**Kick-off: mixproof valve manifold for food and drink plants**

Dairies, breweries and syrup rooms want to clean one line while its neighbour carries product. They need a manifold of double seat mixproof valves that can join any of three lower lines to any of six lines crossing above them. We plan to build 100 manifolds a year.

**The plant gives us**
- Pipe ends to ISO 2037, 63.5 mm outside and 60.3 mm inside, at 250 mm centres both ways. The plant's pipe supports carry the manifold.
- Air at 5 bar in 6 mm hose, 24 V DC, and rinsing liquid at 2 to 5 bar in 8 x 1 mm tube, at every crossing.

**It must**
- Hold 10 bar in either line. That pressure alone must never open a crossing.
- Stand cleaning and sterilising at 120 °C.
- Let a leak past any one seal fall out where people can see it, and never into the other line.
- Let each seat, and the space between the seats, be rinsed while the crossing stays shut.
- Shut by itself when air or current fails.
- Leave at least 85% of the pipe's section free when open.
- Report "closed" only when both seats are shut.
- Keep its electrical parts tight to IP67.

**Limits**
- Mass of the whole manifold: 400 kg, for the plant hoist.
- Headroom: 1250 mm above the manifold's lowest point, also while seals are changed.
- Product seals are changed yearly, by one fitter, without cutting a pipe. Nothing lifted by hand may weigh over 20 kg.
- No opening wider than 10 mm may lead a finger to a moving part.

**Cost:** €27,000 factory cost a manifold, which is €1,500 a crossing.

Processes and suppliers are open. Please come back with a layout, the forces behind it and a frank list of what still needs testing.

# The design

**Eighteen crossings without a frame**

Three lines under six give 18 crossings, so I design one valve and build 1,800 a year. The plant's supports carry the pipes, and the housings are welded stub to stub without a frame; their sag and bending between those supports still have to be worked out. Clamped joints would let a housing be swapped, but would add 27 seals in the product. I weld those 27 joints. The stubs meet half way between valves, 125 mm from each axis, which leaves 50 mm beside the 150 mm flanges for a closed orbital welding head.

A housing could be turned from solid 150 mm bar. Hollowed out it would weigh about 12 kg, so 18 make 215 kg; with everything else the manifold would reach some 465 kg and miss the 400 kg limit. I cast two thin globes in 316L instead, each with its port stubs, and weld them to a turned seat ring. The housing comes to about 5 kg. Each room is 60 mm high and the ring 25.3 mm, which sets the line axes 85.3 mm apart.

**Two discs in one bore**

Both discs slide in a 63 mm bore with rubber seals on their rims, 3 mm apart when shut. Whatever passes a seal enters this gap, falls through the hollow lower shaft and leaves through the grid at the foot of a sleeve. To open, the upper disc comes down 3 mm and a seal on its underside closes the gap. Then both discs go on together into the lower globe. The upper travels 45 mm, the lower 42.

The neck above the upper disc is 20 mm thick, so the open seat is a ring of π/4 × (63² − 20²) = 2800 mm². The pipe has 2856, which makes 98%. At full stroke the shaft's thick part stands 14.7 mm above the seat ring, and the way in under it is no narrower.

That thick part is a balancer, 62 mm across. On a plain disc, 10 bar would push down with 2800 N. With the balancer only the difference between 63 and 62 mm counts, which is 98 N. Without it the main springs would have to hold those 2800 N as well as the inner spring described below, and the air cylinder would grow from 100 to about 120 mm just to overcome them. The lower shaft is balanced in the same way.

For rinsing, each disc moves 6 mm out of its own end of the bore while the other stays shut. A riser in the sleeve sprays the space between them through openings in the lower disc.

**Three springs against five bar**

An inner spring inside the balancer draws the lower disc up, with 1130 N when shut and 1050 N when open. It has to keep the discs together on the way back into the seat, where I estimate 840 N against it.

The main springs must beat the inner spring and friction over the last 3 mm. I give them 2040 N shut, against an estimated 1740 N. Open, they reach 2890 N. The piston gives π/4 × (100² − 28²) × 0.5 = 3620 N, against an estimated 3320 N.

One spring of 9.5 mm wire could give those forces at a similar stress, but it would be solid at 83 mm, and the open valve leaves it 73.5 mm. Two nested springs of 8 and 6.5 mm wire are solid at 60 and 58.5 mm. The larger sees 8 × 1740 × 88 / (π × 8³) = 760 N/mm² of shear, so both are of oil-tempered silicon-chrome wire, peened and preset. They are wound to opposite hands so that the coils can't mesh.

A spun cup cages both springs against a collar on the piston tube. This fixes the shut position and also lets the same piston, with air from below, lift upper disc, cup and springs together. That saves a cylinder. The lower disc needs a second piston on top, 95 mm outside and 54 mm at its neck, which pushes with 2400 N through a stop screw and the central rod. Its load, with the inner spring at 1310 N, is an estimated 1880 N.

The actuator's three shells are of 304, welded shut so that nobody can release the springs. The price is that it can't be repaired, only replaced.

**What €1,500 a crossing decides**

Only the housings, the shafts with their rod and stem, and the shaft bearing are of 316L; yoke, actuator shells and cup are of 304. A turned stainless control head would suit the wet hall, but at 1,800 a year moulds pay, so base, cap, adapter and clamps are of glass-filled polyamide. The same seat seal, shaft seal and guide ring serve at top and bottom. The globes, yoke, barrel and head are investment castings, the globes machined all over inside, the others where they seal or guide. O-rings, rod seals, screws, hose elbows and the block of three solenoid valves are bought.

The board carries four Hall switches. Two watch a steel cam on the lower shaft's rod, through the wall of a closed tower. Two read a ring magnet on the upper shaft. "Closed" needs both shafts home.

**Getting it together, and apart**

The globes are welded to their ring from inside. Only then are the seat and the seats for guides and seals bored, because welding pulls them out of line. The housings are then joined into the grid. Meanwhile the springs are caged, the pistons go into the barrel from below, and the floor is welded in. Yoke, upper shaft, central rod, stop screw and lower shaft follow, and the insert is lowered into its housing on four M8 screws. Guard, sleeve and control head go on last.

For a seal change the same four screws release the whole insert. The rod's end hangs 217 mm below the flange face, so pulling it needs 902 + 217 = 1119 mm. There is no need to strip the control head first. Only the small seal round the rod in the upper disc needs head and stop screw off afterwards, as the rod comes out upward. The four inner valves of the middle row are hemmed in by their neighbours, though: the valve in front has to come out before them.

**Verdicts**

- Lines, pipe ends (63.5 mm outside, 60.3 mm inside), 250 mm centres: met. Air (6 mm push-in), current (24 V DC terminals) and rinsing (8 x 1 mm union) connections: met.
- 10 bar must not open a crossing: met, 98 N against 2040 − 1130 = 910 N. The stubs, the thinnest pipe wall at 1.6 mm, see 19 N/mm² of hoop stress. The globes' strength round their openings must be calculated before release; tightness is to be tested.
- 120 °C: to be tested. The gap seal has only 1% of stretch, which heat uses up, so a barb holds its foot. That barb is untried.
- Visible leaks, and rinsing of seats and gap: provided for; drainage and cleaning effect to be tested.
- Shutting without air or current: to be tested. Opening and the last 3 mm of closing have only about 300 N in hand, and the inner spring about 210 N, on an estimated seal friction. Air force is just 1.25 times the compressed springs. This stays open until I measure friction on the first valve: if it uses up these margins, the springs must be stronger and the cylinder wider than 100 mm.
- Free section: met, 98% against the 85% asked.
- "Closed" signal: to be tested, as the magnet's field is only estimated.
- IP67: to be tested, with the plant's cables in their glands.
- Mass: met by estimate, 340 kg of 400. Headroom: met, 1119 mm of 1250, as long as the inner valves of the middle row follow the ones in front; lifted over their neighbours they would need far more.
- Seal change: weight met by estimate. A valve is 340 / 18 = 19 kg, less 5 kg of housing, so the insert is at most 14 kg, under the 20 kg limit. No pipe is cut, but one fitter has yet to try changing the lower shaft seal through the 63 mm bore.
- Finger openings: met, all under 10 mm. At the yokes the guard leaves 8 mm at most. The drain mouths are 64 mm wide and have the lower shaft moving inside, so five bars are moulded across each. They are 2.5 mm wide at 11 mm centres, which leaves 8.5 mm between them and 8.7 mm beside the wall. The open valve brings the rod's end down to 5 mm above the mouth; there the bars are cut down, and clear it by 2 mm. The mouths face down and must drain freely, and the drainage test has to show that the grid neither holds back a leak nor collects dirt.
- Cost: not costed, so €1,500 a crossing isn't shown; parts, welding and assembly have to be priced before release. The moulded control head, the 304 dry parts, the shared seals and the double use of the main piston serve it.

design.py (build123d, millimetres) builds the pieces and their assembly, and ends with product, the parts list, where each made piece names the folder of its shop programs. Its other words: bodies: what moves as one, the first standing still; joins: how the copies of a body hold; joints: a tree, each at 0 in the pose drawn; flexible: thin and springy; stops: copies that meet at the end of a range; followers: pushed along until they touch; springs: their two ends; order: each copy with the way it comes from, and how far; show: about six seconds of the product at work; yearly: how many are made in a year; spec: the ratings, loads, sizes and flows of such a product; drives: what moves each axis; tools: tool points with their payload; harnesses: wires and cables with their ends, holds and runs, cut to length. Part 1 of 3:

FILE: design.py
"""Manifold of 3 x 6 double seat mixproof valves with seat lift, size 2.5 in."""

from math import atan, cos, degrees, radians, sin, tan

from build123d import *


# Names that end in _Z are heights over the mouth of the drain sleeves; angles round a valve count from +x.

# Grid
COLUMNS, ROWS, PITCH = 6, 3, 250
TUBE_D, TUBE_BORE = 63.5, 60.3  # ISO 2037
LOWER_LINE_Z, LINE_SPACING = 131, 85.3
UPPER_LINE_Z = LOWER_LINE_Z + LINE_SPACING

# Strokes, fits and edges
STROKE, SEAT_LIFT, LEAKAGE_GAP = 45, 6, 3
SLIP, RUN, LOOSE, MOULDED = 0.1, 0.2, 0.4, 0.8  # play on the diameter; the last between large mouldings
EDGE, LEAD = 0.5, 1.5  # broken edge, lead-in
BROKEN = -EDGE  # the chamfered corner of a half section
RING_SEAT = 0.3  # a sealing ring sits this tight on its groove's floor, on the diameter
DRAFT = 1  # degrees, on mouldings
CROSS, DIAGONAL = (0, 90, 180, 270), (45, 135, 225, 315)

# Threads
G8_D, G8_PITCH, G8_CORE, G8_DEPTH = 9.73, 0.907, 8.8, 8.5  # ISO 228 G1/8
FINE_PITCH = 1.5
M8, M8_PITCH, M8_CORE, M8_CLEAR = 8, 1.25, 6.8, 9
M8_DEPTH, M8_DRILLED, DRILL_POINT = 11, 13.5, 140  # blind holes
M4, M4_CORE, M4_CLEAR = 4, 3.3, 4.5
HEX_SCREW_LENGTH, GUARD_SCREW_LENGTH, ADAPTER_SCREW_LENGTH = 16, 8, 40
TAPPING_D, TAPPING_PITCH, TAPPING_LENGTH, TAPPING_PILOT, TAPPING_CLEAR = 3.9, 1.75, 25, 3.3, 4.3

# Housing
GLOBE_R, GLOBE_WALL, ROOM_FILLET = 65, 3, 4
GLOBE_HALF, ROOM_HALF = 32.7, 30  # from a line's axis to the globe's rim, and to the floor of its room, which drains into the ports
MOUTH_D, STUB_END, STUB_BORED, STUB_BLEND = 106, PITCH / 2, 76, 6  # the port stubs of two valves meet half way, 50 clear of the flanges
GLOBE_NECK_D, GLOBE_FOOT_Z = 107, 90
FLOOR_Z, CEILING_Z = LOWER_LINE_Z - ROOM_HALF, UPPER_LINE_Z + ROOM_HALF
VAULT_D, VAULT_Z = 96, CEILING_Z + SEAT_LIFT  # the ceiling rises to the upper shaft seal, which the balancer doesn't leave in a seat lift
SEAT_D, SEAT_RING_D = 63, 115
SEAT_LEAD, SEAT_LEAD_H = 1, 2.5  # a seat seal stands 2.1 inside the bore when closed, and is free 2.5 before the end of its lift
SEAT_BOTTOM_Z, SEAT_TOP_Z = LOWER_LINE_Z + ROOM_HALF, UPPER_LINE_Z - ROOM_HALF
SPIGOT_D, SPIGOT_Z, SLEEVE_RING, SLEEVE_RING_Z = 74.2, 77, (69, 3), 80.2
CATCH_D, CATCH_Z, CATCH_TOP_Z, CATCH_NECK_D = 84, 84, 86.5, 79  # the notched flange of the sleeve's bayonet
NOTCH_ANGLES, NOTCH_ARC, NOTCH_W = (45, 165, 285), 40, 6
NOTCH_CIRCLE = CATCH_NECK_D + LOOSE + NOTCH_W
FLANGE_D, FLANGE_T, FLANGE_Z, FLANGE_CIRCLE = 150, 8, 264, 132
JACK_ANGLE = 270  # a fully threaded M8 x 30, which is a service tool, jacks the insert clear of its seals

# Product seals and guides
SQUEEZE, MOUTH_SQUEEZE = 0.45, 0.15  # on a sliding face; on the edges of a groove, which the seal closes flush
SHAFT_SEAL_D, SHAFT_SEAL_H, SEAL_LIP_H, SEAL_RELIEF = 70, 6, 3, 0.8  # only the lip bears on the balancer
SEAL_FOOT_D, SEAL_FOOT_H, FOOT_GROOVE_D = 74, 2.5, 75
LOWER_SEAL_Z, POCKET_LEAD, POCKET_LEAD_H = FLOOR_Z - SHAFT_SEAL_H, 0.8, 2
SEAL_GROOVE_W, SEAL_GROOVE_DEPTH, SEAL_MOUTH_W, SEAL_MOUTH_DEPTH = 5, 3.6, 2.6, 1  # a T groove
SEAL_W, SEAL_BACK_W, SEAL_SHOULDER = 4.2, 1.6, 1 / 3  # the seat seal's foot, and the slope of the shoulders that lock it; it has room to swell beside its back
MIDDLE_SEAL_BORE, MIDDLE_SEAL_W, MIDDLE_SEAL_H = 60, 1.2, 3.5  # at 10 bar the product parts the discs with 190 N outside this bore (290 N in the seat), the seal's squeeze with 160 N
MIDDLE_FOOT, MIDDLE_GROOVE_W = 2, 1.5
MIDDLE_LEDGE, MIDDLE_UNDERCUT, MIDDLE_UNDERCUT_R = 0.5, 0.8, 0.6  # the groove's roof is undercut behind a ledge
MIDDLE_BARB, MIDDLE_NOSE, MIDDLE_NOSE_W = 0.6, 1, 0.6  # the foot's barb, and the tapered nose that leads it in and leaves it room to swell
GUIDE_T, GUIDE_W, GUIDE_SPLIT = 1.5, 6, 4  # the split closes by 2.6 at 135 C
LOWER_GUIDE_Z, UPPER_GUIDE_Z = LOWER_SEAL_Z - GUIDE_W - SLIP, 267  # the lower guide ring backs its shaft seal
QUAD_BORE, QUAD_CORD, QUAD_GROOVE_D, QUAD_GROOVE_W, QUAD_Z = 11.4, 2.62, 16.6, 3.2, 177
BAND_T, BAND_W, BAND_SPLIT, BAND_Z = 1.55, 3.9, 1.5, 182

# Shafts
BALANCER_D, DISC_D, NECK_D, NECK_FILLET = 62, 62.4, 20, 9  # the gap round the discs throttles the seat cleaning
GUIDE_GROOVE_D = BALANCER_D + SLIP + 2 * GUIDE_T
UPPER_DISC_Z = 173
LOWER_DISC_Z = UPPER_DISC_Z - LEAKAGE_GAP
UPPER_SEAT_SEAL_Z, LOWER_SEAT_SEAL_Z = 181.7, 165.6
BALANCER_Z, BALANCER_TOP_Z, BALANCER_BORE = 246, 365, 52.5  # when open it stands 14.7 over the seat, which passes the line's whole section
LID_Z, LID_PLUG, LID_BOSS_D, LID_BOSS_Z, LID_FLATS = 360, 17, 35, 372, 30
LID_THREAD_D, LID_THREAD_LENGTH, LID_TAPPED = BALANCER_BORE + FINE_PITCH, 11, 12.5
STEM_D, STEM_BORE, STEM_SEAT_D, STEM_SEAT_Z = 20, 14, 21, 384
ROD_D, ROD_WAY_D, ROD_THREAD_D, ROD_THREAD_PITCH, ROD_THREAD_LENGTH = 12, 12.5, 10, 1, 17
ROD_Z, ROD_CONE_Z, ROD_CONE_H, ROD_TOP_Z = 47, 135, 5, 740
ROD_CONE = (ROD_D - ROD_THREAD_D) / 2 / ROD_CONE_H
SOCKET_FLATS, SOCKET_DEPTH, SOCKET_DRILLED = 5, 5, 7
HUB_D, HUB_Z, HUB_FLATS, HUB_FLATS_H = 20, 60, 17, 9
SKIRT_Z, SKIRT_D, SKIRT_TAPER_Z, DRAIN_BORE = 71, 59, 82, 53
WEB_Z, WEB_FILLET, CHAMBER_D, CHAMBER_Z = 135, 3, 46, 155
DRAINS, DRAIN_W, DRAIN_CIRCLE, DRAIN_CORNER, SPOKE_W = 3, 12, 33, 4, 2  # over half of the spray jet passes a spoke that stands right over it
LOWER_QUAD_Z = CHAMBER_Z - 1 - QUAD_GROOVE_W / 2
INNER_SPRING_D, INNER_WIRE, INNER_COILS, INNER_FREE = 49, 6.5, 7, 115  # 1050 N open, 1130 N closed, 1310 N in a seat lift
INNER_SPRING_Z, THRUST_Z, THRUST_T, THRUST_PILOT = 254, 330, 7, 3
ROD_TOP_D, ROD_STEP_Z, ROD_RELIEF_W = 13, THRUST_Z + THRUST_T, 2

# Shaft bearing, yoke and guard
BEARING_D, BEARING_BORE, BEARING_COLLAR_D, BEARING_TOP_Z = 74, 62.5, 82, 279
BEARING_Z, BEARING_PRESS = VAULT_Z + SHAFT_SEAL_H, 0.05
YOKE_D, YOKE_TOP_T, WINDOW_W, WINDOW_R = 98, 7, 53, 4
GUARD_BORE, GUARD_T, GUARD_Z, GUARD_H = YOKE_D + RUN, 0.6, 279, 102
GUARD_SLIT, GUARD_SLIT_ANGLE = 2, 45
GUARD_SCREW_ANGLES, GUARD_SCREW_ZS = (135, 315), (293, 367)

# Actuator
ACTUATOR_D, CYLINDER_BORE, HEAD_BORE, ACTUATOR_ROUND = 104, 100, 95, 4
ACTUATOR_Z, BASE_TOP_Z, HEAD_LID_Z, ACTUATOR_TOP_Z = 396, 413, 619, 636
FOOT_SEAM_Z, SEAM_Z, WELD_LIP = 402, 558, 3
HEAD_LIP_Z, HEAD_PILOT_Z = SEAM_Z - WELD_LIP, ACTUATOR_TOP_Z + 2
CYLINDER_Z, BARREL_MOUTH_D = 426, 101  # the wider mouth lets the piston seal pass the air hole unharmed
ACTUATOR_CIRCLE, PILOT_D, PILOT_Z = 78, 46, 390
PORT_ZS = {1: 546, 2: 417, 3: 574}  # open, lift the upper seat, push the lower seat
PORT_R, PORT_BOSS_D, PORT_DRILLED, PORT_BORE = 61.5, 15, 10, 4
AIR_HOLE_D, AIR_HOLE_RISE = 3, 2.7  # a port opens above its middle, out of the way of the piston seals
PISTON_TUBE_D, PISTON_TUBE_STEP_Z, PISTON_TUBE_TOP_Z = 28, 515, 646
ROD_SEAL_D, ROD_SEAL_H = 33.5, 5
BUSH_THREAD_D, BUSH_THREAD_LENGTH, BUSH_TAPPED, BUSH_LENGTH, BUSH_ROOM = 36, 11, 12, 15.5, BASE_TOP_Z - PILOT_Z
BUSH_FLANGE_D, BUSH_FLANGE_T, BUSH_FLATS, BUSH_HEAD = 42, 2, 32, 7
CAGE_COLLAR_D, CAGE_COLLAR_T, CAGE_FLATS, CAGE_SLEEVE_D, PISTON_THREAD_D = 41, 5, 36, 34, 30
CAGE_COLLAR_Z = BASE_TOP_Z + STROKE  # the collar lands on the actuator's floor and ends the stroke
CUP_T, CUP_D, CUP_FLANGE_D, CUP_HOLE_D, CUP_BEND = 3, 55, 94, 35, 4
CUP_TOP_Z = CAGE_COLLAR_Z + CAGE_COLLAR_T + CUP_T
PISTON_HUB_D, PISTON_HUB_Z, PISTON_THREAD_Z, PISTON_FLATS, PISTON_FLATS_H = 46, 523, 544, 41, 10
PISTON_Z, PISTON_T, LIFT_PISTON_Z = 534.5, 9, 566
PISTON_TOP_Z = LIFT_PISTON_Z - SEAT_LIFT
PISTON_RING, LIFT_RING, NECK_RING, NECK_RING_Z, RING_GROOVE_W = (94.5, 3), (89.5, 3), (53, 3), 628, 4  # the pistons' rings are squeezed 13%, to run lightly
MAIN_SPRING_D, MAIN_WIRE, MAIN_COILS, MAIN_FREE = 96, 8, 5.5, 230  # 1240 N closed, 1740 N open: 760 N/mm2 of shear, where its preset wire bears 930
NESTED_SPRING_D, NESTED_WIRE, NESTED_COILS, NESTED_FREE = 76, 6.5, 7, 220  # 800 N closed, 1150 N open, at the same stress
MAIN_SPRING_Z, NESTED_SEAT_Z = BASE_TOP_Z + CUP_T, PISTON_Z - 2
LIFT_NECK_D, LIFT_SHOULDER_D, LIFT_BORE = 54, 60, 44.5
LIFT_SLOTS, LIFT_SLOT_W, LIFT_SLOT_DEPTH = 12, 4, 5.5
UPPER_BUSH_Z, UPPER_ROD_SEAL_Z = LIFT_PISTON_Z + BUSH_ROOM, LIFT_PISTON_Z + PISTON_T
STOP_Z = HEAD_PILOT_Z + SEAT_LIFT
STOP_THREAD_D, STOP_THREAD_LENGTH, STOP_TAPPED = 46, 22, 24
STOP_COLLAR_D, STOP_WALL, STOP_BORE, STOP_FLATS, STOP_HOLE_D = 60, 4, 39, 17, 8.5
STOP_TOP_Z = ROD_TOP_Z + 3 * STOP_WALL
LOCK_D, LOCK_LENGTH, LOCK_PILOT, LOCK_R, LOCK_BOSS_D, LOCK_BOSS_H = 2.9, 13, 2.4, 25, 7, 8
LOCK_ANGLES = (0, 130, 260)  # one of the stop screw's three holes meets a slot of the lift piston every 10 degrees
DOME_D, DOME_BORE, DOME_Z, CROWN_D = 41.2, 37, 729, 14
CAM_NUT_FLATS, CAM_NUT_D, CAM_NUT_H, CAM_NUT_HEX_H = 30, 34, 18, 10
STALK_D, STALK_BORE, STALK_TOP_Z = 28, 21, DOME_Z - SEAT_LIFT - 1
MAGNET_D, MAGNET_BORE, MAGNET_H = 35, 25, 5
MAGNET_Z = STALK_TOP_Z - MAGNET_H
STEM_TOP_Z, STEM_THREAD_LENGTH = PISTON_TUBE_TOP_Z + CAM_NUT_H + 1, 23
CAM_D, CAM_H, CAM_Z, CAM_STEM_D = 18, 10, 815, 8
CAM_SHANK_D, CAM_SHANK_Z = 12, STOP_TOP_Z + STROKE
CAM_THREAD_D, CAM_THREAD_PITCH, CAM_THREAD_LENGTH, CAM_TAPPED, CAM_DRILLED = 6, 1, 10, 12, 15

# Spray connection
SLEEVE_D, SLEEVE_WALL, SLEEVE_DRAFT, SLEEVE_COLLAR_D, SLEEVE_TOP_Z = 69, 3, 1.2, 92, 89.5
UNION_Z, UNION_R, VENT_Z, SLEEVE_BOSS_D = 17, 48, 61, 17
VENT_PLUG_D, VENT_PLUG_H, VENT_CORE_D, VENT_RIB_R, VENT_RIB_W = 13, 5, 9, 39, 3
RISER_R, RISER_D, RISER_BORE, RISER_TOP_Z, FEED_D = 18, 10, 7, 85, 12
CLAW_BORE, CLAW_ARC, CLAW_STOP_ARC, SLEEVE_TWIST = 80, 30, 4, 36
GRID_XS, GRID_W, GRID_TOP_Z = (-22, -11, 0, 11, 22), 2.5, 16  # bars across the mouth, which leave a finger 8.7 at most
GRID_LOW_Z, GRID_ROOM = 3, 11.5  # in the middle they are low, as the rod's end comes down to 5 when the valve is open

# Adapter and clamp ring
WALL = 3
ADAPTER_D, ADAPTER_TOP_D, ADAPTER_HOLE_D = 95, 98, 62
BULGE_D, ADAPTER_BOSS_D, ADAPTER_BOSS_H = 22, 15, 31
CLAMP_Z, CLAMP_D, CLAMP_BORE, CLAMP_W = 748, 119, 106, 11
RIM_D, RIM_T, RIM_ROOT_T = 112, 3, 4  # the tapered flanges under the clamp ring
KEY_W, KEY_ANGLE = 3, 45  # lines the control top's outlets up with the actuator's ports
LUG_R, LUG_D, LUG_LENGTH, CLAMP_GAP = 63.5, 10, 13, 2

# Control top
TOP_NECK_D, TOP_FOOT_D, TOP_D, CAP_TOP_D = 104, 120, 134, 124
TOP_FOOT_Z, CAP_Z, CAP_EDGE_Z, HEIGHT = 759, 807, 893, 902
TOP_FLOOR_Z = TOP_FOOT_Z + WALL
CAP_WALL, TOP_RIM_D, TOP_RIM_Z, TOP_BORE = 2.5, 128.6, 821, 123.4
BAYONET_Z, BAYONET_H, BAYONET_DEPTH, BAYONET_ARC, TWIST = 815, 3, 0.7, 10, 12
CAP_RING, CAP_RING_Z, CAP_GROOVE_W = (126, 2), 811.5, 2.7
TOOTH_ANGLE, TOOTH_ARC, TOOTH_H = 160, 62, 2.5  # the step in the seam that the cap turns up to
FLUTE_FIELDS, FLUTES, FLUTE_STEP = (135, 225, 315), 22, 3
FLUTE_W, FLUTE_H, FLUTE_DEPTH, FLUTE_RUN, FLUTE_RISE = 1.6, 15, 0.7, 10, 2.7  # each runs on over the edge, and up the dome
PANEL_ANGLE, PANEL_W, PANEL_R, PANEL_TOP_R, PANEL_Z, PANEL_TOP_Z = 45, 34, 67.1, 63, 772, 896.5
LEDS, LED_Z, LED_PITCH, LED_D, LED_GAP = 5, 831, 13, 4, 1.5
PANEL_LEAN = (PANEL_R - PANEL_TOP_R) / (PANEL_TOP_Z - CAP_Z)
PANE_W, PANE_H, PANE_T, PANE_DRAFT, PLATE_W = 26, 66, 1.2, 4, 25
OUTLET_X, OUTLET_Z, OUTLET_YS = -70, 781, {1: 0, 2: 22, 3: -22}
SUPPLY_X, SUPPLY_FACE, INLET_Z, EXHAUST_Z, BOSS_D = -27, 64.5, 774, 786, 16
RELIEF_X, RELIEF_FACE, RELIEF_Z = -8, 70, 791
BLANK_X, BLANK_Z, GLAND_X, GLAND_Z, GLAND_FACE, GLAND_BOSS_D, GLAND_THREAD_D = 16, 778, 41, 783, 66, 23, 16
GLAND_TAPPED, PLUG_D, PLUG_H, PLUG_FLATS = 10, 17, 5, 8
DUCT_D, DUCT_BORE, POST_D, DECK_X, DECK_Z = 5.1, 3.3, 7.5, -6, 782.5
TOWER_D, TOWER_BORE, TOWER_TOP_Z = 25.8, 21.4, 832
TOWER_TAPER = (TOWER_TOP_Z - TOP_FOOT_Z) * tan(radians(DRAFT / 2))  # it leaves the cam 1.1 a side
BLOCK_X, BLOCK_Z, BLOCK_SIZE, BLOCK_PORT_X, BLOCK_SUPPLY_Y, BLOCK_SCREW_X = -32, 794, (34, 62, 14), -40, 26, -26.5
SOLENOID_SIZE, SOLENOID_PITCH, BLOCK_SOCKET_D, BLOCK_SOCKET_H = (18, 15, 42), 20, 9.6, 3
HEEL_X, HEEL_Y, HEEL_D = -17.5, 20, 3  # two pins under the block, so that its screw presses it onto the outlets' risers
COIL_SOCKET, COIL_SOCKET_AT, COIL_SOCKET_WALL = (7.3, 13.9, 7), (-21, -16), 0.7  # JST XH, 4 poles
BOARD_R, BOARD_W, BOARD_H, BOARD_T = 12, 42, 128, 1.6
SENSOR_SIZE = (7, 10, 7)  # the Hall switches, whose faces stand 3 from the cam
SENSOR_ZS = (CAM_Z + CAM_H - 2.5, CAM_Z + CAM_H / 2 - STROKE + LEAKAGE_GAP)  # closed, which drops out before the lower seal leaves its seat, and open
BOARD_SHIFT = (BOARD_T + SENSOR_SIZE[2]) / 2  # the board stands beside the axis, so that its Hall switches look at the cam
BOARD_ANGLE = PANEL_ANGLE - degrees(atan(BOARD_SHIFT / (BOARD_R + BOARD_W)))
TAIL_SENSOR_ZS = [MAGNET_Z + MAGNET_H / 2 + rise for rise in (2, -2)]  # a Hall switch at either pole of the upper shaft's magnet: both are on only within 1.2 of home
TAIL_R, TAIL_W, TAIL_Z, TAIL_RELIEF = 23.4, 13, 712.5, 1  # the board's tail, which carries them
WELL_ROOM, WELL_WALL, WELL_FRONT_WALL = 10, 2, 1.1
TERMINAL_Z, COIL_PLUG_AT = 837, (21, 38)
CARD_SLOT, CARD_RIB, CARD_GUIDE_H, CARD_FEET = 1.9, 2.1, 58, (8, 50)  # the ribs behind the board, and the inner and outer one before it
PROP_RS, PROP_T, PROP_W, PROP_H = (13.5, 49.5), 3, 5, 80  # the ribs that back the board on either side of its terminals

# Air elbows and hoses; a swivel is the outlet's angle from straight down, toward -y
ELBOW_REACH, ELBOW_OUTLET, ELBOW_CUBE, ELBOW_THREAD, HOSE_D = 11, 21, 12, 6, 6
OUTLET_SWIVELS, PORT_SWIVELS = {1: 27, 2: 36, 3: 16}, {1: 142, 2: 135, 3: 145}

UP = (Align.CENTER, Align.CENTER, Align.MIN)
DOWN = (Align.CENTER, Align.CENTER, Align.MAX)
FLIP = Rot(180, 0, 0)


def outline(points, datum=0, plane=Plane.XZ):
    """A half section through (radius, height), with the height datum at its origin. A third size rounds that corner or, if negative, chamfers it."""
    with BuildSketch(plane) as sketch:
        with BuildLine():
            Polyline([(p[0], p[1] - datum) for p in points], close=True)
        make_face()
        for r, z, size in (p for p in points if len(p) == 3):
            corner = sketch.vertices().sort_by_distance((r, z - datum, 0))[0]
            if size > 0:
                fillet(corner, size)
            else:
                chamfer(corner, -size)
    return sketch.sketch


def band(bore, outside, z, height):
    """The half section of a plain ring or groove."""
    return outline([(bore / 2, z), (outside / 2, z), (outside / 2, z + height), (bore / 2, z + height)])


def relief(d, pitch, z):
    """The half section of the groove that an outside thread ends in, from z upward (DIN 76 B)."""
    return band(d - 1.5 * pitch, d + 1, z, 2 * pitch)


def blind_hole(d, depth, core, drilled):
    """A thread from z = 0 down, with its chamfer, and the core hole and the drill's point under it."""
    point = core / 2 / tan(radians(DRILL_POINT / 2))
    with BuildPart() as part:
        revolve(outline([(0, 0), (core / 2, 0), (core / 2, -drilled), (0, -drilled - point)]))
        revolve(outline([(0, 0), (d / 2 + RUN, 0), (d / 2, -RUN), (d / 2, -depth), (0, -depth)]))
    return part.part


def boss(d, length, draft=DRAFT):
    """A moulded boss that is d across at z = 0 and grows from there down."""
    with BuildPart() as part:
        Cone(d / 2 + length * tan(radians(draft)), d / 2, length, align=DOWN)
    return part.part


def cored_hole(d, depth, draft=DRAFT / 2):
    return boss(d, depth, -draft)


def g8_port(depth=PORT_DRILLED):
    with BuildPart() as part:  # ISO 228 G1/8, from z = 0 down
        revolve(outline([
            (0, 0), (G8_D / 2 + RUN, 0), (G8_D / 2, -RUN), (G8_D / 2, -G8_DEPTH), (G8_CORE / 2, -G8_DEPTH), (G8_CORE / 2, -depth), (0, -depth)]))
    return part.part


def moulded_port(bore, length, depth=PORT_DRILLED):
    with BuildPart() as part:
        add([g8_port(depth), cored_hole(bore, length)])
    return part.part


def flats(across, z, height):
    """What two spanner flats take away, on the sides of +y and -y."""
    with BuildPart() as part:
        with BuildSketch(Plane.XY.offset(z)):
            Rectangle(across, 1.3 * across)
            Rectangle(across, across, mode=Mode.SUBTRACT)
        extrude(amount=height)
    return part.part


def hexagon(flats, plane=Plane.XY):
    with BuildSketch(plane) as sketch:
        RegularPolygon(flats / 2, 6, major_radius=False)
    return sketch.sketch


def hexagon_socket():
    """From z = 0 down, broached in a drilled hole that has room for the chips."""
    with BuildPart() as part:
        add(blind_hole(SOCKET_FLATS, SOCKET_DEPTH, SOCKET_FLATS, SOCKET_DRILLED))
        extrude(hexagon(SOCKET_FLATS + SLIP), -SOCKET_DEPTH)
    return part.part


def polar(r, angle, z=0):
    return Vector(r * cos(radians(angle)), r * sin(radians(angle)), z)


def facing(point, angle):
    """An upright plane through the point that looks outward at the angle; its y runs up."""
    return Plane(point, x_dir=polar(1, angle + 90), z_dir=polar(1, angle))


def leaning(r, z, lean):
    """A plane on the panel's side, whose top leans toward the axis by so much a mm."""
    return Plane(polar(r, PANEL_ANGLE, z), x_dir=polar(1, PANEL_ANGLE + 90), z_dir=polar(1, PANEL_ANGLE, lean))


def panel_r(z):
    return PANEL_R - PANEL_LEAN * (z - CAP_Z)


def panel_plane(datum):
    """The face of the cap's LED panel, at the middle LED."""
    z = LED_Z + LED_PITCH * (LEDS - 1) / 2
    return leaning(panel_r(z), z - datum, PANEL_LEAN)


# Housing


def ball_and_stubs(line_angle):
    """The outside of a globe, turned about its line: the ball, which blends into two port stubs."""
    line = Axis((0, 0, 0), polar(1, line_angle))
    with BuildPart() as part:
        with BuildSketch(Plane.XY.rotated((0, 0, line_angle))) as half:
            Circle(GLOBE_R)
            Rectangle(2 * STUB_END, TUBE_D)
            fillet(half.vertices().sort_by_distance((0, 0, 0))[:4], STUB_BLEND)
            split(bisect_by=Plane.XZ)
        revolve(axis=line)
    return part.part


def globe(line_angle, mouth):
    """A ball with two port stubs, open toward the seat ring: upward (mouth 1) or downward (-1). Its bevel butts on the ring's, flush with the room."""
    rim, floor, seat = mouth * GLOBE_HALF, mouth * ROOM_HALF, MOUTH_D / 2
    with BuildPart() as part:
        add(ball_and_stubs(line_angle))
        split(bisect_by=Plane((0, 0, rim), z_dir=(0, 0, -mouth)))
        with BuildSketch(Plane.XZ.rotated((0, 0, line_angle + 90))) as room:
            Circle(GLOBE_R - GLOBE_WALL)
            with Locations((GLOBE_R / 2, 0)):
                Rectangle(GLOBE_R, 2 * ROOM_HALF, mode=Mode.INTERSECT)
            fillet([room.vertices().sort_by_distance((seat, z, 0))[0] for z in (-floor, floor)], ROOM_FILLET)
        revolve(mode=Mode.SUBTRACT)
        revolve(outline([(0, 0), (seat, 0), (seat, floor), (seat + GLOBE_HALF - ROOM_HALF, rim), (0, rim)]), mode=Mode.SUBTRACT)
        with Locations([facing(polar(STUB_END, a), a) for a in (line_angle, line_angle + 180)]):
            Hole(TUBE_BORE / 2, STUB_BORED)
    return part.part


def make_lower_globe():
    datum, bore, spigot, catch, neck = LOWER_LINE_Z, SEAT_D / 2, SPIGOT_D / 2, CATCH_D / 2, CATCH_NECK_D / 2
    with BuildPart() as part:
        add(globe(0, 1))
        split(bisect_by=Plane.XY.offset(GLOBE_FOOT_Z + 3 - datum))
        revolve(outline([
            (0, SPIGOT_Z), (spigot, SPIGOT_Z, BROKEN), (spigot, CATCH_Z), (catch, CATCH_Z, BROKEN), (catch, CATCH_TOP_Z), (neck, CATCH_TOP_Z),
            (neck, GLOBE_FOOT_Z), (GLOBE_NECK_D / 2, GLOBE_FOOT_Z, 1), (GLOBE_NECK_D / 2, FLOOR_Z - 1), (0, FLOOR_Z - 1)], datum))
        revolve(band(SLEEVE_RING[0] + RING_SEAT, CATCH_D, SLEEVE_RING_Z - RING_GROOVE_W / 2 - datum, RING_GROOVE_W), mode=Mode.SUBTRACT)
        with BuildSketch(Plane.XY.offset(CATCH_Z - datum)):
            for a in NOTCH_ANGLES:
                SlotArc(Edge.make_circle(NOTCH_CIRCLE / 2, start_angle=a, end_angle=a + NOTCH_ARC), NOTCH_W)
        extrude(amount=CATCH_TOP_Z - CATCH_Z, mode=Mode.SUBTRACT)

        # The shaft passage, with the seats of guide ring and seal, and the groove for the seal's foot
        revolve(outline([(0, SPIGOT_Z), (bore + EDGE, SPIGOT_Z), (bore, SPIGOT_Z + EDGE), (bore, FLOOR_Z), (0, FLOOR_Z)], datum), mode=Mode.SUBTRACT)
        revolve(band(0, GUIDE_GROOVE_D, LOWER_GUIDE_Z - datum, FLOOR_Z - LOWER_GUIDE_Z), mode=Mode.SUBTRACT)
        revolve(band(0, SHAFT_SEAL_D, LOWER_SEAL_Z - datum, SHAFT_SEAL_H), mode=Mode.SUBTRACT)
        revolve(band(0, FOOT_GROOVE_D, LOWER_SEAL_Z - datum, SEAL_FOOT_H), mode=Mode.SUBTRACT)
    return part.part


def make_upper_globe():
    # The shaft seal comes down on the balancer, and a cone leads it into its pocket
    datum, under, pocket, ledge = UPPER_LINE_Z, FLANGE_Z - FLANGE_T, SHAFT_SEAL_D / 2, BEARING_Z - SEAL_FOOT_H
    with BuildPart() as part:
        add(globe(90, -1))
        split(bisect_by=Plane.XY.offset(under - datum), keep=Keep.BOTTOM)
        revolve(outline([
            (0, CEILING_Z + 1), (GLOBE_NECK_D / 2, CEILING_Z + 1), (GLOBE_NECK_D / 2, under, 2), (FLANGE_D / 2, under, 1),
            (FLANGE_D / 2, FLANGE_Z, BROKEN), (0, FLANGE_Z)], datum))
        revolve(outline([
            (0, CEILING_Z), (VAULT_D / 2, CEILING_Z), (pocket, VAULT_Z), (pocket, ledge - POCKET_LEAD_H), (pocket + POCKET_LEAD, ledge), (FOOT_GROOVE_D / 2, ledge),
            (FOOT_GROOVE_D / 2, BEARING_Z, BROKEN), (BEARING_COLLAR_D / 2, BEARING_Z), (BEARING_COLLAR_D / 2, FLANGE_Z - LEAD),
            (BEARING_COLLAR_D / 2 + EDGE, FLANGE_Z), (0, FLANGE_Z)], datum), mode=Mode.SUBTRACT)
        with Locations([polar(FLANGE_CIRCLE / 2, a, FLANGE_Z - datum) for a in DIAGONAL]):
            Hole(M8 / 2, FLANGE_T)
    return part.part


def make_seat_ring():
    bore, rim, bevel = SEAT_D / 2, SEAT_RING_D / 2, (SEAT_RING_D - MOUTH_D) / 2
    low, high = SEAT_BOTTOM_Z, SEAT_TOP_Z
    with BuildPart() as part:  # its bevels centre the globes; the seat seals run into the bore over a rounded lead-in from either side
        revolve(outline([
            (bore + SEAT_LEAD, low), (rim, low, -bevel), (rim, high, -bevel), (bore + SEAT_LEAD, high),
            (bore, high - SEAT_LEAD_H, 2), (bore, low + SEAT_LEAD_H, 2)], low))
    return part.part


def tube(outside, bore, length):
    with BuildPart() as part:
        with BuildSketch():
            Circle(outside / 2)
            Circle(bore / 2, mode=Mode.SUBTRACT)
        extrude(amount=length)
    return part.part


def swept(points, start, arc):
    """A half section, turned about the axis from the angle start onward."""
    with BuildPart() as part:
        revolve(outline(points).rotate(Axis.Z, start), revolution_arc=arc)
    return part.part


def claw_windows():
    """Under each claw of the sleeve its collar is open, and drains"""
    claw, wall, low, high = CLAW_BORE / 2, CATCH_D / 2 + LOOSE, SPIGOT_Z - SLEEVE_WALL, CATCH_TOP_Z + RUN
    return [swept([(claw - RUN, low), (wall + RUN, low), (wall, high), (claw, high)], a - CLAW_ARC - 1, CLAW_ARC) for a in NOTCH_ANGLES]


def drain_bar(x):
    """A bar of the grid across the sleeve's mouth. The mould's lower half shapes its sides, the upper half its top and the room for the rod's end."""
    half, reach = GRID_W / 2, (((SLEEVE_D - SLEEVE_WALL) / 2) ** 2 - x ** 2) ** 0.5
    top, room = half + GRID_TOP_Z * tan(radians(DRAFT / 2)), GRID_ROOM + GRID_TOP_Z * tan(radians(DRAFT))
    with BuildPart() as part:
        extrude(outline([(x - half, EDGE), (x + half, EDGE), (x + top, GRID_TOP_Z), (x - top, GRID_TOP_Z)]), reach, both=True)
        channel = outline([(-GRID_ROOM, GRID_LOW_Z), (GRID_ROOM, GRID_LOW_Z), (room, GRID_TOP_Z + 1), (-room, GRID_TOP_Z + 1)], plane=Plane.YZ)
        extrude(channel, SLEEVE_D / 2, both=True, mode=Mode.SUBTRACT)
    return part.part


def make_spray_connection():
    # It is pushed over the greased O-ring and turned to its stops; three claws then lie 2 deep behind the housing's notched flange
    outer, inner, collar = SLEEVE_D / 2, SLEEVE_D / 2 - SLEEVE_WALL, SLEEVE_COLLAR_D / 2
    seat, claw, catch, lip, trough = (SPIGOT_D + LOOSE) / 2, CLAW_BORE / 2, CATCH_D / 2, CATCH_Z - RUN, CATCH_Z - 2
    union, vent, reach = facing((0, UNION_R, UNION_Z), 90), facing((0, UNION_R, VENT_Z), 90), UNION_R - RISER_R
    with BuildPart() as part:
        revolve(outline([
            (0, 0), (outer, 0, 1), (outer + SLEEVE_DRAFT, SPIGOT_Z - 4.5, 2), (collar - RUN, trough - 1, 4),
            (collar, SLEEVE_TOP_Z), (0, SLEEVE_TOP_Z)]))
        with Locations(union, vent):
            add(boss(SLEEVE_BOSS_D, reach))
        with BuildSketch(facing((0, VENT_RIB_R, (VENT_Z + SPIGOT_Z) / 2), 90)):
            Rectangle(VENT_RIB_W, SPIGOT_Z - VENT_Z)
        extrude(amount=inner - VENT_RIB_R, taper=-DRAFT)
        revolve(outline([
            (0, 0), (inner + LOOSE, 0), (inner, UNION_Z), (inner + SLEEVE_DRAFT, SPIGOT_Z, 1), (seat - 0.03, SPIGOT_Z), (seat + 0.03, lip - LEAD),
            (seat + EDGE, lip), (claw - EDGE, lip), (claw - LOOSE, trough), (catch + RUN, trough), (catch + 0.35, SLEEVE_TOP_Z), (0, SLEEVE_TOP_Z)]), mode=Mode.SUBTRACT)
        for a in NOTCH_ANGLES:
            back = [(claw + SLIP, SLEEVE_TOP_Z), (catch + 1, SLEEVE_TOP_Z)]
            add(swept([(claw, CATCH_TOP_Z + RUN), *back, (catch + 1, CATCH_TOP_Z + RUN)], a - CLAW_ARC - 1, CLAW_ARC))
            add(swept([(claw - 1, trough), (claw - 1, lip), (claw - SLIP, lip), (claw, CATCH_TOP_Z + RUN), *back, (catch + 1, trough)], a - 1, CLAW_STOP_ARC))
        add(claw_windows(), mode=Mode.SUBTRACT)
        with Locations(union):
            Cylinder(FEED_D / 2, reach + FEED_D / 2, align=DOWN)
        fillet(part.edges().filter_by(GeomType.CIRCLE).sort_by_distance((0, 0, UNION_Z))[0], FEED_D / 2 - EDGE)
        add([drain_bar(x) for x in GRID_XS])  # the middle bar runs up into the feed, so that nothing is undercut
        with Locations((0, RISER_R, RISER_TOP_Z)):
            add(boss(RISER_D, RISER_TOP_Z - UNION_Z, DRAFT / 2))
            add(cored_hole(RISER_BORE, RISER_TOP_Z - UNION_Z), mode=Mode.SUBTRACT)
        with Locations(union):
            add(moulded_port(RISER_BORE, reach + RISER_BORE / 2 - LOOSE), mode=Mode.SUBTRACT)
        with Locations(vent.offset(VENT_PLUG_H)):  # the unused vent port is moulded shut in the shape of its plug
            add(boss(VENT_PLUG_D, VENT_PLUG_H))
            add(cored_hole(VENT_CORE_D, UNION_R + VENT_PLUG_H - outer - 1), mode=Mode.SUBTRACT)
    return part.part


def make_sleeve_seal():
    return o_ring(*SLEEVE_RING)


# Valve insert


def seat_groove(z):
    lip, floor, mouth, side = DISC_D / 2 - SEAL_MOUTH_DEPTH, DISC_D / 2 - SEAL_GROOVE_DEPTH, SEAL_MOUTH_W / 2, SEAL_GROOVE_W / 2
    half = [(SEAT_D / 2, mouth), (lip, mouth), (lip - SEAL_SHOULDER * (side - mouth), side), (floor, side)]
    return outline([(r, z + h) for r, h in half] + [(r, z - h) for r, h in reversed(half)])


def middle_groove():
    floor, ledge, roof = MIDDLE_SEAL_BORE / 2 - MIDDLE_FOOT, MIDDLE_SEAL_BORE / 2 - MIDDLE_LEDGE, MIDDLE_SEAL_H
    top = roof + MIDDLE_UNDERCUT
    return outline([
        (DISC_D / 2, roof - MIDDLE_GROOVE_W), (DISC_D / 2, roof), (ledge, roof), (ledge - SEAL_SHOULDER * MIDDLE_UNDERCUT, top, MIDDLE_UNDERCUT_R),
        (floor, top, MIDDLE_UNDERCUT_R), (floor, roof - MIDDLE_GROOVE_W)])


def quad_groove(z):
    return band(0, QUAD_GROOVE_D, z - QUAD_GROOVE_W / 2, QUAD_GROOVE_W)


def make_upper_shaft():
    datum, bore, disc, neck, balancer, room = UPPER_DISC_Z, ROD_WAY_D / 2, DISC_D / 2, NECK_D / 2, BALANCER_D / 2, BALANCER_BORE / 2
    spigot, rebate, thread = MIDDLE_SEAL_BORE / 2, datum + MIDDLE_SEAL_H, LID_THREAD_D / 2
    with BuildPart() as part:
        revolve(outline([
            (bore, datum, BROKEN), (spigot, datum, -RUN), (spigot, rebate), (disc, rebate, -RUN), (disc, SEAT_TOP_Z, EDGE), (neck, SEAT_TOP_Z + LEAD, NECK_FILLET),
            (neck, BALANCER_Z - LEAD, NECK_FILLET), (balancer, BALANCER_Z, EDGE), (balancer, LID_Z),
            (thread, LID_Z, BROKEN), (thread, LID_Z - LID_TAPPED), (room, LID_Z - LID_TAPPED), (room, INNER_SPRING_Z, 1), (STEM_D / 2, INNER_SPRING_Z),
            (STEM_D / 2, INNER_SPRING_Z - 1), (bore, INNER_SPRING_Z - 1 - (STEM_D / 2 - bore) / tan(radians(DRILL_POINT / 2)))], datum))
        revolve(seat_groove(UPPER_SEAT_SEAL_Z - datum), mode=Mode.SUBTRACT)
        revolve(middle_groove(), mode=Mode.SUBTRACT)
        revolve(quad_groove(QUAD_Z - datum), mode=Mode.SUBTRACT)
        revolve(band(0, ROD_D + SLIP + 2 * BAND_T, BAND_Z - datum, BAND_W + RUN), mode=Mode.SUBTRACT)
    return part.part


def make_upper_stem():
    # The lid of the balancer with the hollow stem. It is pressed down on the spring and screwed in, in locking compound; its pilot and shoulder set it true
    bore, pilot, balancer, boss, stem = STEM_BORE / 2, (BALANCER_BORE - SLIP) / 2, BALANCER_D / 2, LID_BOSS_D / 2, STEM_D / 2
    seat, thread, start = (STEM_SEAT_D - SLIP) / 2, LID_THREAD_D / 2, LID_Z - LID_THREAD_LENGTH
    with BuildPart() as part:
        revolve(outline([
            (bore, LID_Z - LID_PLUG), (pilot, LID_Z - LID_PLUG, BROKEN), (pilot, start), (thread, start + thread - pilot), (thread, LID_Z),
            (balancer, LID_Z), (balancer, BALANCER_TOP_Z - 4),
            (balancer - LEAD, BALANCER_TOP_Z), (boss, BALANCER_TOP_Z), (boss, LID_BOSS_Z, BROKEN), (seat, LID_BOSS_Z, 1),
            (seat, STEM_SEAT_Z), (stem, STEM_SEAT_Z + LEAD), (stem, STEM_TOP_Z, -1), (bore, STEM_TOP_Z)], LID_Z))
        revolve(relief(LID_THREAD_D, FINE_PITCH, -2 * FINE_PITCH), mode=Mode.SUBTRACT)
        add(flats(LID_FLATS, BALANCER_TOP_Z + EDGE - LID_Z, LID_BOSS_Z - BALANCER_TOP_Z), mode=Mode.SUBTRACT)
    return part.part


def make_lower_shaft():
    # The leakage chamber in the disc drains between three thin spokes, round the hub, which is drawn onto the rod's cone under a quad ring
    datum, bore, tail, hub, disc = HUB_Z, (ROD_D + SLIP) / 2, (ROD_THREAD_D + RUN) / 2, HUB_D / 2, DISC_D / 2
    cone = [(r, ROD_CONE_Z + (r - ROD_THREAD_D / 2) / ROD_CONE) for r in (bore, tail)]
    with BuildPart() as part:
        revolve(outline([
            (tail, datum), (hub, datum, BROKEN), (hub, WEB_Z, WEB_FILLET), (DRAIN_BORE / 2, WEB_Z, WEB_FILLET), (DRAIN_BORE / 2, SKIRT_Z),
            (SKIRT_D / 2, SKIRT_Z, BROKEN), (SKIRT_D / 2, SKIRT_Z + 4), (BALANCER_D / 2, SKIRT_TAPER_Z), (BALANCER_D / 2, SEAT_BOTTOM_Z - 3),
            (disc, SEAT_BOTTOM_Z - 1), (disc, LOWER_DISC_Z, -RUN), (CHAMBER_D / 2, LOWER_DISC_Z, BROKEN), (CHAMBER_D / 2, CHAMBER_Z, WEB_FILLET),
            (bore, CHAMBER_Z, -RUN), *cone], datum))
        revolve(seat_groove(LOWER_SEAT_SEAL_Z - datum), mode=Mode.SUBTRACT)
        revolve(quad_groove(LOWER_QUAD_Z - datum), mode=Mode.SUBTRACT)
        with BuildSketch(Plane.XY.offset(LOWER_DISC_Z - datum)) as drains:
            Circle((DRAIN_CIRCLE + DRAIN_W) / 2)
            Circle((DRAIN_CIRCLE - DRAIN_W) / 2, mode=Mode.SUBTRACT)
            with PolarLocations(DRAIN_CIRCLE / 2, DRAINS, 270):
                Rectangle(2 * DRAIN_W, SPOKE_W, mode=Mode.SUBTRACT)
            fillet(drains.edges().filter_by(GeomType.LINE).vertices(), DRAIN_CORNER)
        extrude(amount=WEB_Z - WEB_FILLET - LOWER_DISC_Z, mode=Mode.SUBTRACT)
        add(flats(HUB_FLATS, 0, HUB_FLATS_H), mode=Mode.SUBTRACT)
    return part.part


def make_guide_rod():
    # The hexagon socket holds it until the cone grips; the nut's 15 N m then press the cone with 130 N/mm2
    datum, tail, rod, top = ROD_Z, ROD_THREAD_D / 2, ROD_D / 2, ROD_TOP_D / 2
    with BuildPart() as part:
        revolve(outline([
            (0, datum), (tail, datum, -0.8), (tail, ROD_CONE_Z), (rod, ROD_CONE_Z + ROD_CONE_H), (rod, ROD_STEP_Z), (top, ROD_STEP_Z),
            (top, ROD_TOP_Z, -RUN), (0, ROD_TOP_Z)], datum))
        revolve(band(ROD_D - LOOSE, ROD_TOP_D, ROD_STEP_Z - ROD_RELIEF_W - datum, ROD_RELIEF_W), mode=Mode.SUBTRACT)
        with Locations((0, 0, ROD_TOP_Z - datum)):
            add(blind_hole(CAM_THREAD_D, CAM_TAPPED, CAM_THREAD_D - CAM_THREAD_PITCH, CAM_DRILLED), mode=Mode.SUBTRACT)
        with Locations(FLIP):
            add(hexagon_socket(), mode=Mode.SUBTRACT)
    return part.part


def make_thrust_ring():
    # It passes the inner spring's force to the rod's step
    bore, pilot, rim = (ROD_D + SLIP) / 2, INNER_SPRING_D / 2 - INNER_WIRE - EDGE, (BALANCER_BORE - LEAD) / 2
    with BuildPart() as part:
        revolve(outline([(bore, -THRUST_PILOT, BROKEN), (pilot, -THRUST_PILOT, -1), (pilot, 0), (rim, 0, BROKEN), (rim, THRUST_T, BROKEN), (bore, THRUST_T)]))
    return part.part


def make_inner_spring():
    return tube(INNER_SPRING_D, INNER_SPRING_D - 2 * INNER_WIRE, THRUST_Z - INNER_SPRING_Z)


def make_shaft_bearing():
    datum, bore, collar, body = BEARING_Z, BEARING_BORE / 2, (BEARING_COLLAR_D - SLIP) / 2, (BEARING_D + BEARING_PRESS) / 2
    with BuildPart() as part:
        revolve(outline([
            (bore, datum, -RUN), (collar, datum, BROKEN), (collar, FLANGE_Z, BROKEN), (body, FLANGE_Z),
            (body, BEARING_TOP_Z - LEAD), (body - EDGE, BEARING_TOP_Z), (bore, BEARING_TOP_Z, BROKEN)], datum))
        revolve(band(0, GUIDE_GROOVE_D, UPPER_GUIDE_Z - datum, GUIDE_W + RUN), mode=Mode.SUBTRACT)
    return part.part


def make_seat_seal():
    # Its foot locks behind the shoulders of the T groove, and its neck is squeezed in the groove's mouth
    face, lip, back, neck = DISC_D / 2, DISC_D / 2 - SEAL_MOUTH_DEPTH, (DISC_D - RING_SEAT) / 2 - SEAL_GROOVE_DEPTH, SEAL_MOUTH_W / 2 + MOUTH_SQUEEZE
    barb = lip - SEAL_SHOULDER * (SEAL_W / 2 - neck)
    half = [(face, neck), (lip, neck), (barb, SEAL_W / 2), (barb - 0.8, SEAL_W / 2), (back, SEAL_BACK_W / 2)]
    with BuildPart() as part:
        with BuildSketch(Plane.XZ):
            with BuildLine():
                Polyline(*half, *[(r, -z) for r, z in reversed(half)])
                ThreePointArc((face, -neck), (SEAT_D / 2 + SQUEEZE, 0), (face, neck))
            make_face()
        revolve()
    return part.part


def make_shaft_seal():
    # Its foot stands on z = 0; its face lies flush with the wall of the room, and fills the pocket from the edge to the balancer
    shaft, pocket, foot, top = BALANCER_D / 2, SHAFT_SEAL_D / 2, SEAL_FOOT_D / 2, SHAFT_SEAL_H
    with BuildPart() as part:
        with BuildSketch(Plane.XZ):
            with BuildLine():
                Polyline(
                    (shaft, top), (pocket + MOUTH_SQUEEZE, top), (pocket + MOUTH_SQUEEZE, SEAL_FOOT_H), (foot, SEAL_FOOT_H), (foot, 0),
                    (shaft + SEAL_RELIEF, 0), (shaft + SEAL_RELIEF, top - SEAL_LIP_H))
                ThreePointArc((shaft + SEAL_RELIEF, top - SEAL_LIP_H), (shaft - SQUEEZE, top - 1.2), (shaft, top))
            make_face()
        revolve()
    return part.part

def make_middle_seal():
    # It is stretched onto the upper disc's spigot, flush with the rim, and the product presses its lip onto the spigot
    # The barb of its foot snaps behind the groove's ledge, and keeps it there when it is hot or swollen, or the line is under vacuum
    inner, back = MIDDLE_SEAL_BORE / 2 - RING_SEAT, MIDDLE_SEAL_H
    outer, foot, toe = inner + MIDDLE_SEAL_W, inner - MIDDLE_FOOT, back - MIDDLE_GROOVE_W - MOUTH_SQUEEZE
    ledge, nose, barb = inner - MIDDLE_LEDGE, foot + MIDDLE_NOSE, back + MIDDLE_BARB
    with BuildPart() as part:
        revolve(outline([
            (inner, -SQUEEZE, 0.4), (outer, -SQUEEZE, 0.4), (outer, back), (ledge, back), (ledge - SEAL_SHOULDER * MIDDLE_BARB, barb, 0.2), (nose, barb),
            (foot, back), (foot, back - MIDDLE_NOSE_W), (nose, toe), (inner, toe)]))
    return part.part


def split_ring(shaft_d, wall, width, gap):
    with BuildPart() as part:
        revolve(band(shaft_d + SLIP, shaft_d + SLIP + 2 * wall, 0, width))
        with Locations((shaft_d / 2, 0, 0)):
            Box(4 * wall, gap, width, align=UP, mode=Mode.SUBTRACT)
    return part.part


def make_guide_ring():
    return split_ring(BALANCER_D, GUIDE_T, GUIDE_W, GUIDE_SPLIT)


def make_guide_band():
    return split_ring(ROD_D, BAND_T, BAND_W, BAND_SPLIT)


def make_quad_ring():
    with BuildPart() as part:  # as it sits in its groove
        revolve(band(QUAD_BORE, QUAD_GROOVE_D, -QUAD_CORD / 2, QUAD_CORD))
        chamfer(part.edges().filter_by(GeomType.CIRCLE), EDGE)
    return part.part


def o_ring(bore, cord):
    with BuildPart() as part:
        Torus((bore + cord) / 2, cord / 2)
    return part.part


def yoke_window(plane):
    """The opening between two legs, which runs right through the yoke."""
    under = ACTUATOR_Z - YOKE_TOP_T - FLANGE_Z
    with BuildSketch(plane) as sketch, Locations((0, (FLANGE_T + under) / 2)):
        RectangleRounded(WINDOW_W, under - FLANGE_T, WINDOW_R)
    return sketch.sketch


def yoke_body():
    """The yoke before its windows and holes."""
    height, bore = ACTUATOR_Z - FLANGE_Z, BEARING_D / 2
    lintel = height - YOKE_TOP_T - WINDOW_R
    with BuildPart() as part:
        revolve(outline([
            (bore + 1, 0), (FLANGE_D / 2, 0, BROKEN), (FLANGE_D / 2, FLANGE_T, 1), (YOKE_D / 2, FLANGE_T, LEAD), (YOKE_D / 2, height, BROKEN),
            (PILOT_D / 2, height, BROKEN), (PILOT_D / 2, lintel), (bore, lintel), (bore, 2)]))
    return part.part


def make_yoke():
    height, bore = ACTUATOR_Z - FLANGE_Z, BEARING_D / 2
    with BuildPart() as part:
        add(yoke_body())
        for plane in (Plane.XZ, Plane.YZ):
            extrude(yoke_window(plane), FLANGE_D / 2, both=True, mode=Mode.SUBTRACT)
        with Locations([polar(FLANGE_CIRCLE / 2, a, FLANGE_T) for a in DIAGONAL]):
            Hole(M8_CLEAR / 2, FLANGE_T)
        with Locations(polar(FLANGE_CIRCLE / 2, JACK_ANGLE, FLANGE_T)):
            Hole(M8 / 2, FLANGE_T)
        with Locations([polar(ACTUATOR_CIRCLE / 2, a, height) for a in CROSS]):
            Hole(M8_CLEAR / 2, YOKE_TOP_T)
        with Locations(guard_screw_planes(YOKE_D / 2, FLANGE_Z)):
            Hole(M4 / 2, YOKE_D / 2 - bore)
    return part.part


def guard_screw_planes(r, datum):
    return [facing(polar(r, a, z - datum), a) for a in GUARD_SCREW_ANGLES for z in GUARD_SCREW_ZS]


def make_guard():
    # It springs open at its slit, and goes on and off from the side
    with BuildPart() as part:
        revolve(band(GUARD_BORE, GUARD_BORE + 2 * GUARD_T, 0, GUARD_H))
        with Locations(facing(polar(YOKE_D / 2, GUARD_SLIT_ANGLE, GUARD_H / 2), GUARD_SLIT_ANGLE)):
            Box(GUARD_SLIT, GUARD_H, 4 * GUARD_T, mode=Mode.SUBTRACT)
        with Locations(guard_screw_planes(YOKE_D / 2, GUARD_Z)):
            Hole(M4_CLEAR / 2, 2 * GUARD_T)
    return part.part


# Actuator


def port_plane(number, datum):
    return facing((-PORT_R, 0, PORT_ZS[number] - datum), 180)


def bush_room(seat):
    """The half section of the room for the bush and its rod seal, from the height of the seat upward."""
    thread, core, pocket, lip = BUSH_THREAD_D / 2, (BUSH_THREAD_D - FINE_PITCH) / 2, ROD_SEAL_D / 2, PISTON_TUBE_D / 2 + EDGE
    floor = BUSH_LENGTH + ROD_SEAL_H + EDGE
    return outline([
        (0, 0), (thread + EDGE, 0), (thread, EDGE), (thread, BUSH_TAPPED), (core, BUSH_TAPPED), (core, BUSH_LENGTH - 1), (pocket, BUSH_LENGTH),
        (pocket, floor), (lip, floor), (lip, BUSH_ROOM), (0, BUSH_ROOM)], -seat)


def with_bosses(body, seats):
    """The barrel's or the head's body with a boss under each of the elbows' seats."""
    with BuildPart() as part:
        add(body)
        for seat in seats:
            with Locations(seat):
                Cylinder(PORT_BOSS_D / 2, -seat.origin.X - BARREL_MOUTH_D / 2 - RUN, align=DOWN)
            fillet(part.edges(Select.NEW), 1)
    return part.part


def air_port():
    with BuildPart() as part:
        add(g8_port())
        with Locations((0, AIR_HOLE_RISE)):
            Cylinder(AIR_HOLE_D / 2, PORT_R - HEAD_BORE / 2 + EDGE, align=DOWN)
    return part.part


def make_actuator_barrel():
    datum, outer, bore, mouth = FOOT_SEAM_Z, ACTUATOR_D / 2, CYLINDER_BORE / 2, BARREL_MOUTH_D / 2
    seats = [port_plane(1, datum), port_plane(2, datum)]
    with BuildPart() as part:
        revolve(outline([
            (mouth, datum, -RUN), (outer, datum), (outer, SEAM_Z), (bore, SEAM_Z, -RUN), (bore, CYLINDER_Z), (mouth, CYLINDER_Z - 2)], datum))
        add(with_bosses(part.part, seats), mode=Mode.REPLACE)
        with Locations(seats):
            add(air_port(), mode=Mode.SUBTRACT)
    return part.part


def make_actuator_floor():
    # It shuts the actuator over spring and pistons, with a weld that lies far from their seals and is ground flush
    datum, outer, plug, pilot, seat = ACTUATOR_Z, ACTUATOR_D / 2, (BARREL_MOUTH_D - SLIP) / 2, (PILOT_D - SLIP) / 2, CUP_FLANGE_D / 2 + 1
    with BuildPart() as part:
        revolve(outline([
            (0, PILOT_Z), (pilot, PILOT_Z, BROKEN), (pilot, datum), (outer, datum, ACTUATOR_ROUND), (outer, FOOT_SEAM_Z), (plug, FOOT_SEAM_Z),
            (plug, FOOT_SEAM_Z + WELD_LIP, BROKEN), (seat, FOOT_SEAM_Z + WELD_LIP), (seat, BASE_TOP_Z, BROKEN), (0, BASE_TOP_Z)], datum))
        revolve(bush_room(PILOT_Z - datum), mode=Mode.SUBTRACT)
        with Locations([Pos(polar(ACTUATOR_CIRCLE / 2, a)) * FLIP for a in CROSS]):
            add(blind_hole(M8, M8_DEPTH, M8_CORE, M8_DRILLED), mode=Mode.SUBTRACT)
    return part.part


def make_actuator_head():
    # Its lip centres it in the barrel, backs the weld, and keeps the seam out of the lift piston's way; its pilot centres the adapter
    pilot = (ADAPTER_HOLE_D - RUN) / 2
    datum, outer, bore, lip, neck = SEAM_Z, ACTUATOR_D / 2, HEAD_BORE / 2, (CYLINDER_BORE - SLIP) / 2, LIFT_NECK_D / 2
    with BuildPart() as part:
        revolve(outline([
            (bore + 0.7, HEAD_LIP_Z), (lip, HEAD_LIP_Z, BROKEN), (lip, datum), (outer - 0.8, datum), (outer, datum + 2),
            (outer, ACTUATOR_TOP_Z, ACTUATOR_ROUND), (pilot, ACTUATOR_TOP_Z), (pilot, HEAD_PILOT_Z, BROKEN), (neck, HEAD_PILOT_Z, BROKEN),
            (neck, HEAD_LID_Z, BROKEN), (bore, HEAD_LID_Z, LEAD), (bore, HEAD_LIP_Z + 2)], datum))
        revolve(band(0, NECK_RING[0] + 2 * NECK_RING[1] - RING_SEAT, NECK_RING_Z - RING_GROOVE_W / 2 - datum, RING_GROOVE_W), mode=Mode.SUBTRACT)
        add(with_bosses(part.part, [port_plane(3, datum)]), mode=Mode.REPLACE)
        with Locations(port_plane(3, datum)):
            add(air_port(), mode=Mode.SUBTRACT)
        with Locations([polar(ACTUATOR_CIRCLE / 2, a, ACTUATOR_TOP_Z - datum) for a in CROSS]):
            add(blind_hole(M8, M8_DEPTH, M8_CORE, M8_DRILLED), mode=Mode.SUBTRACT)
    return part.part
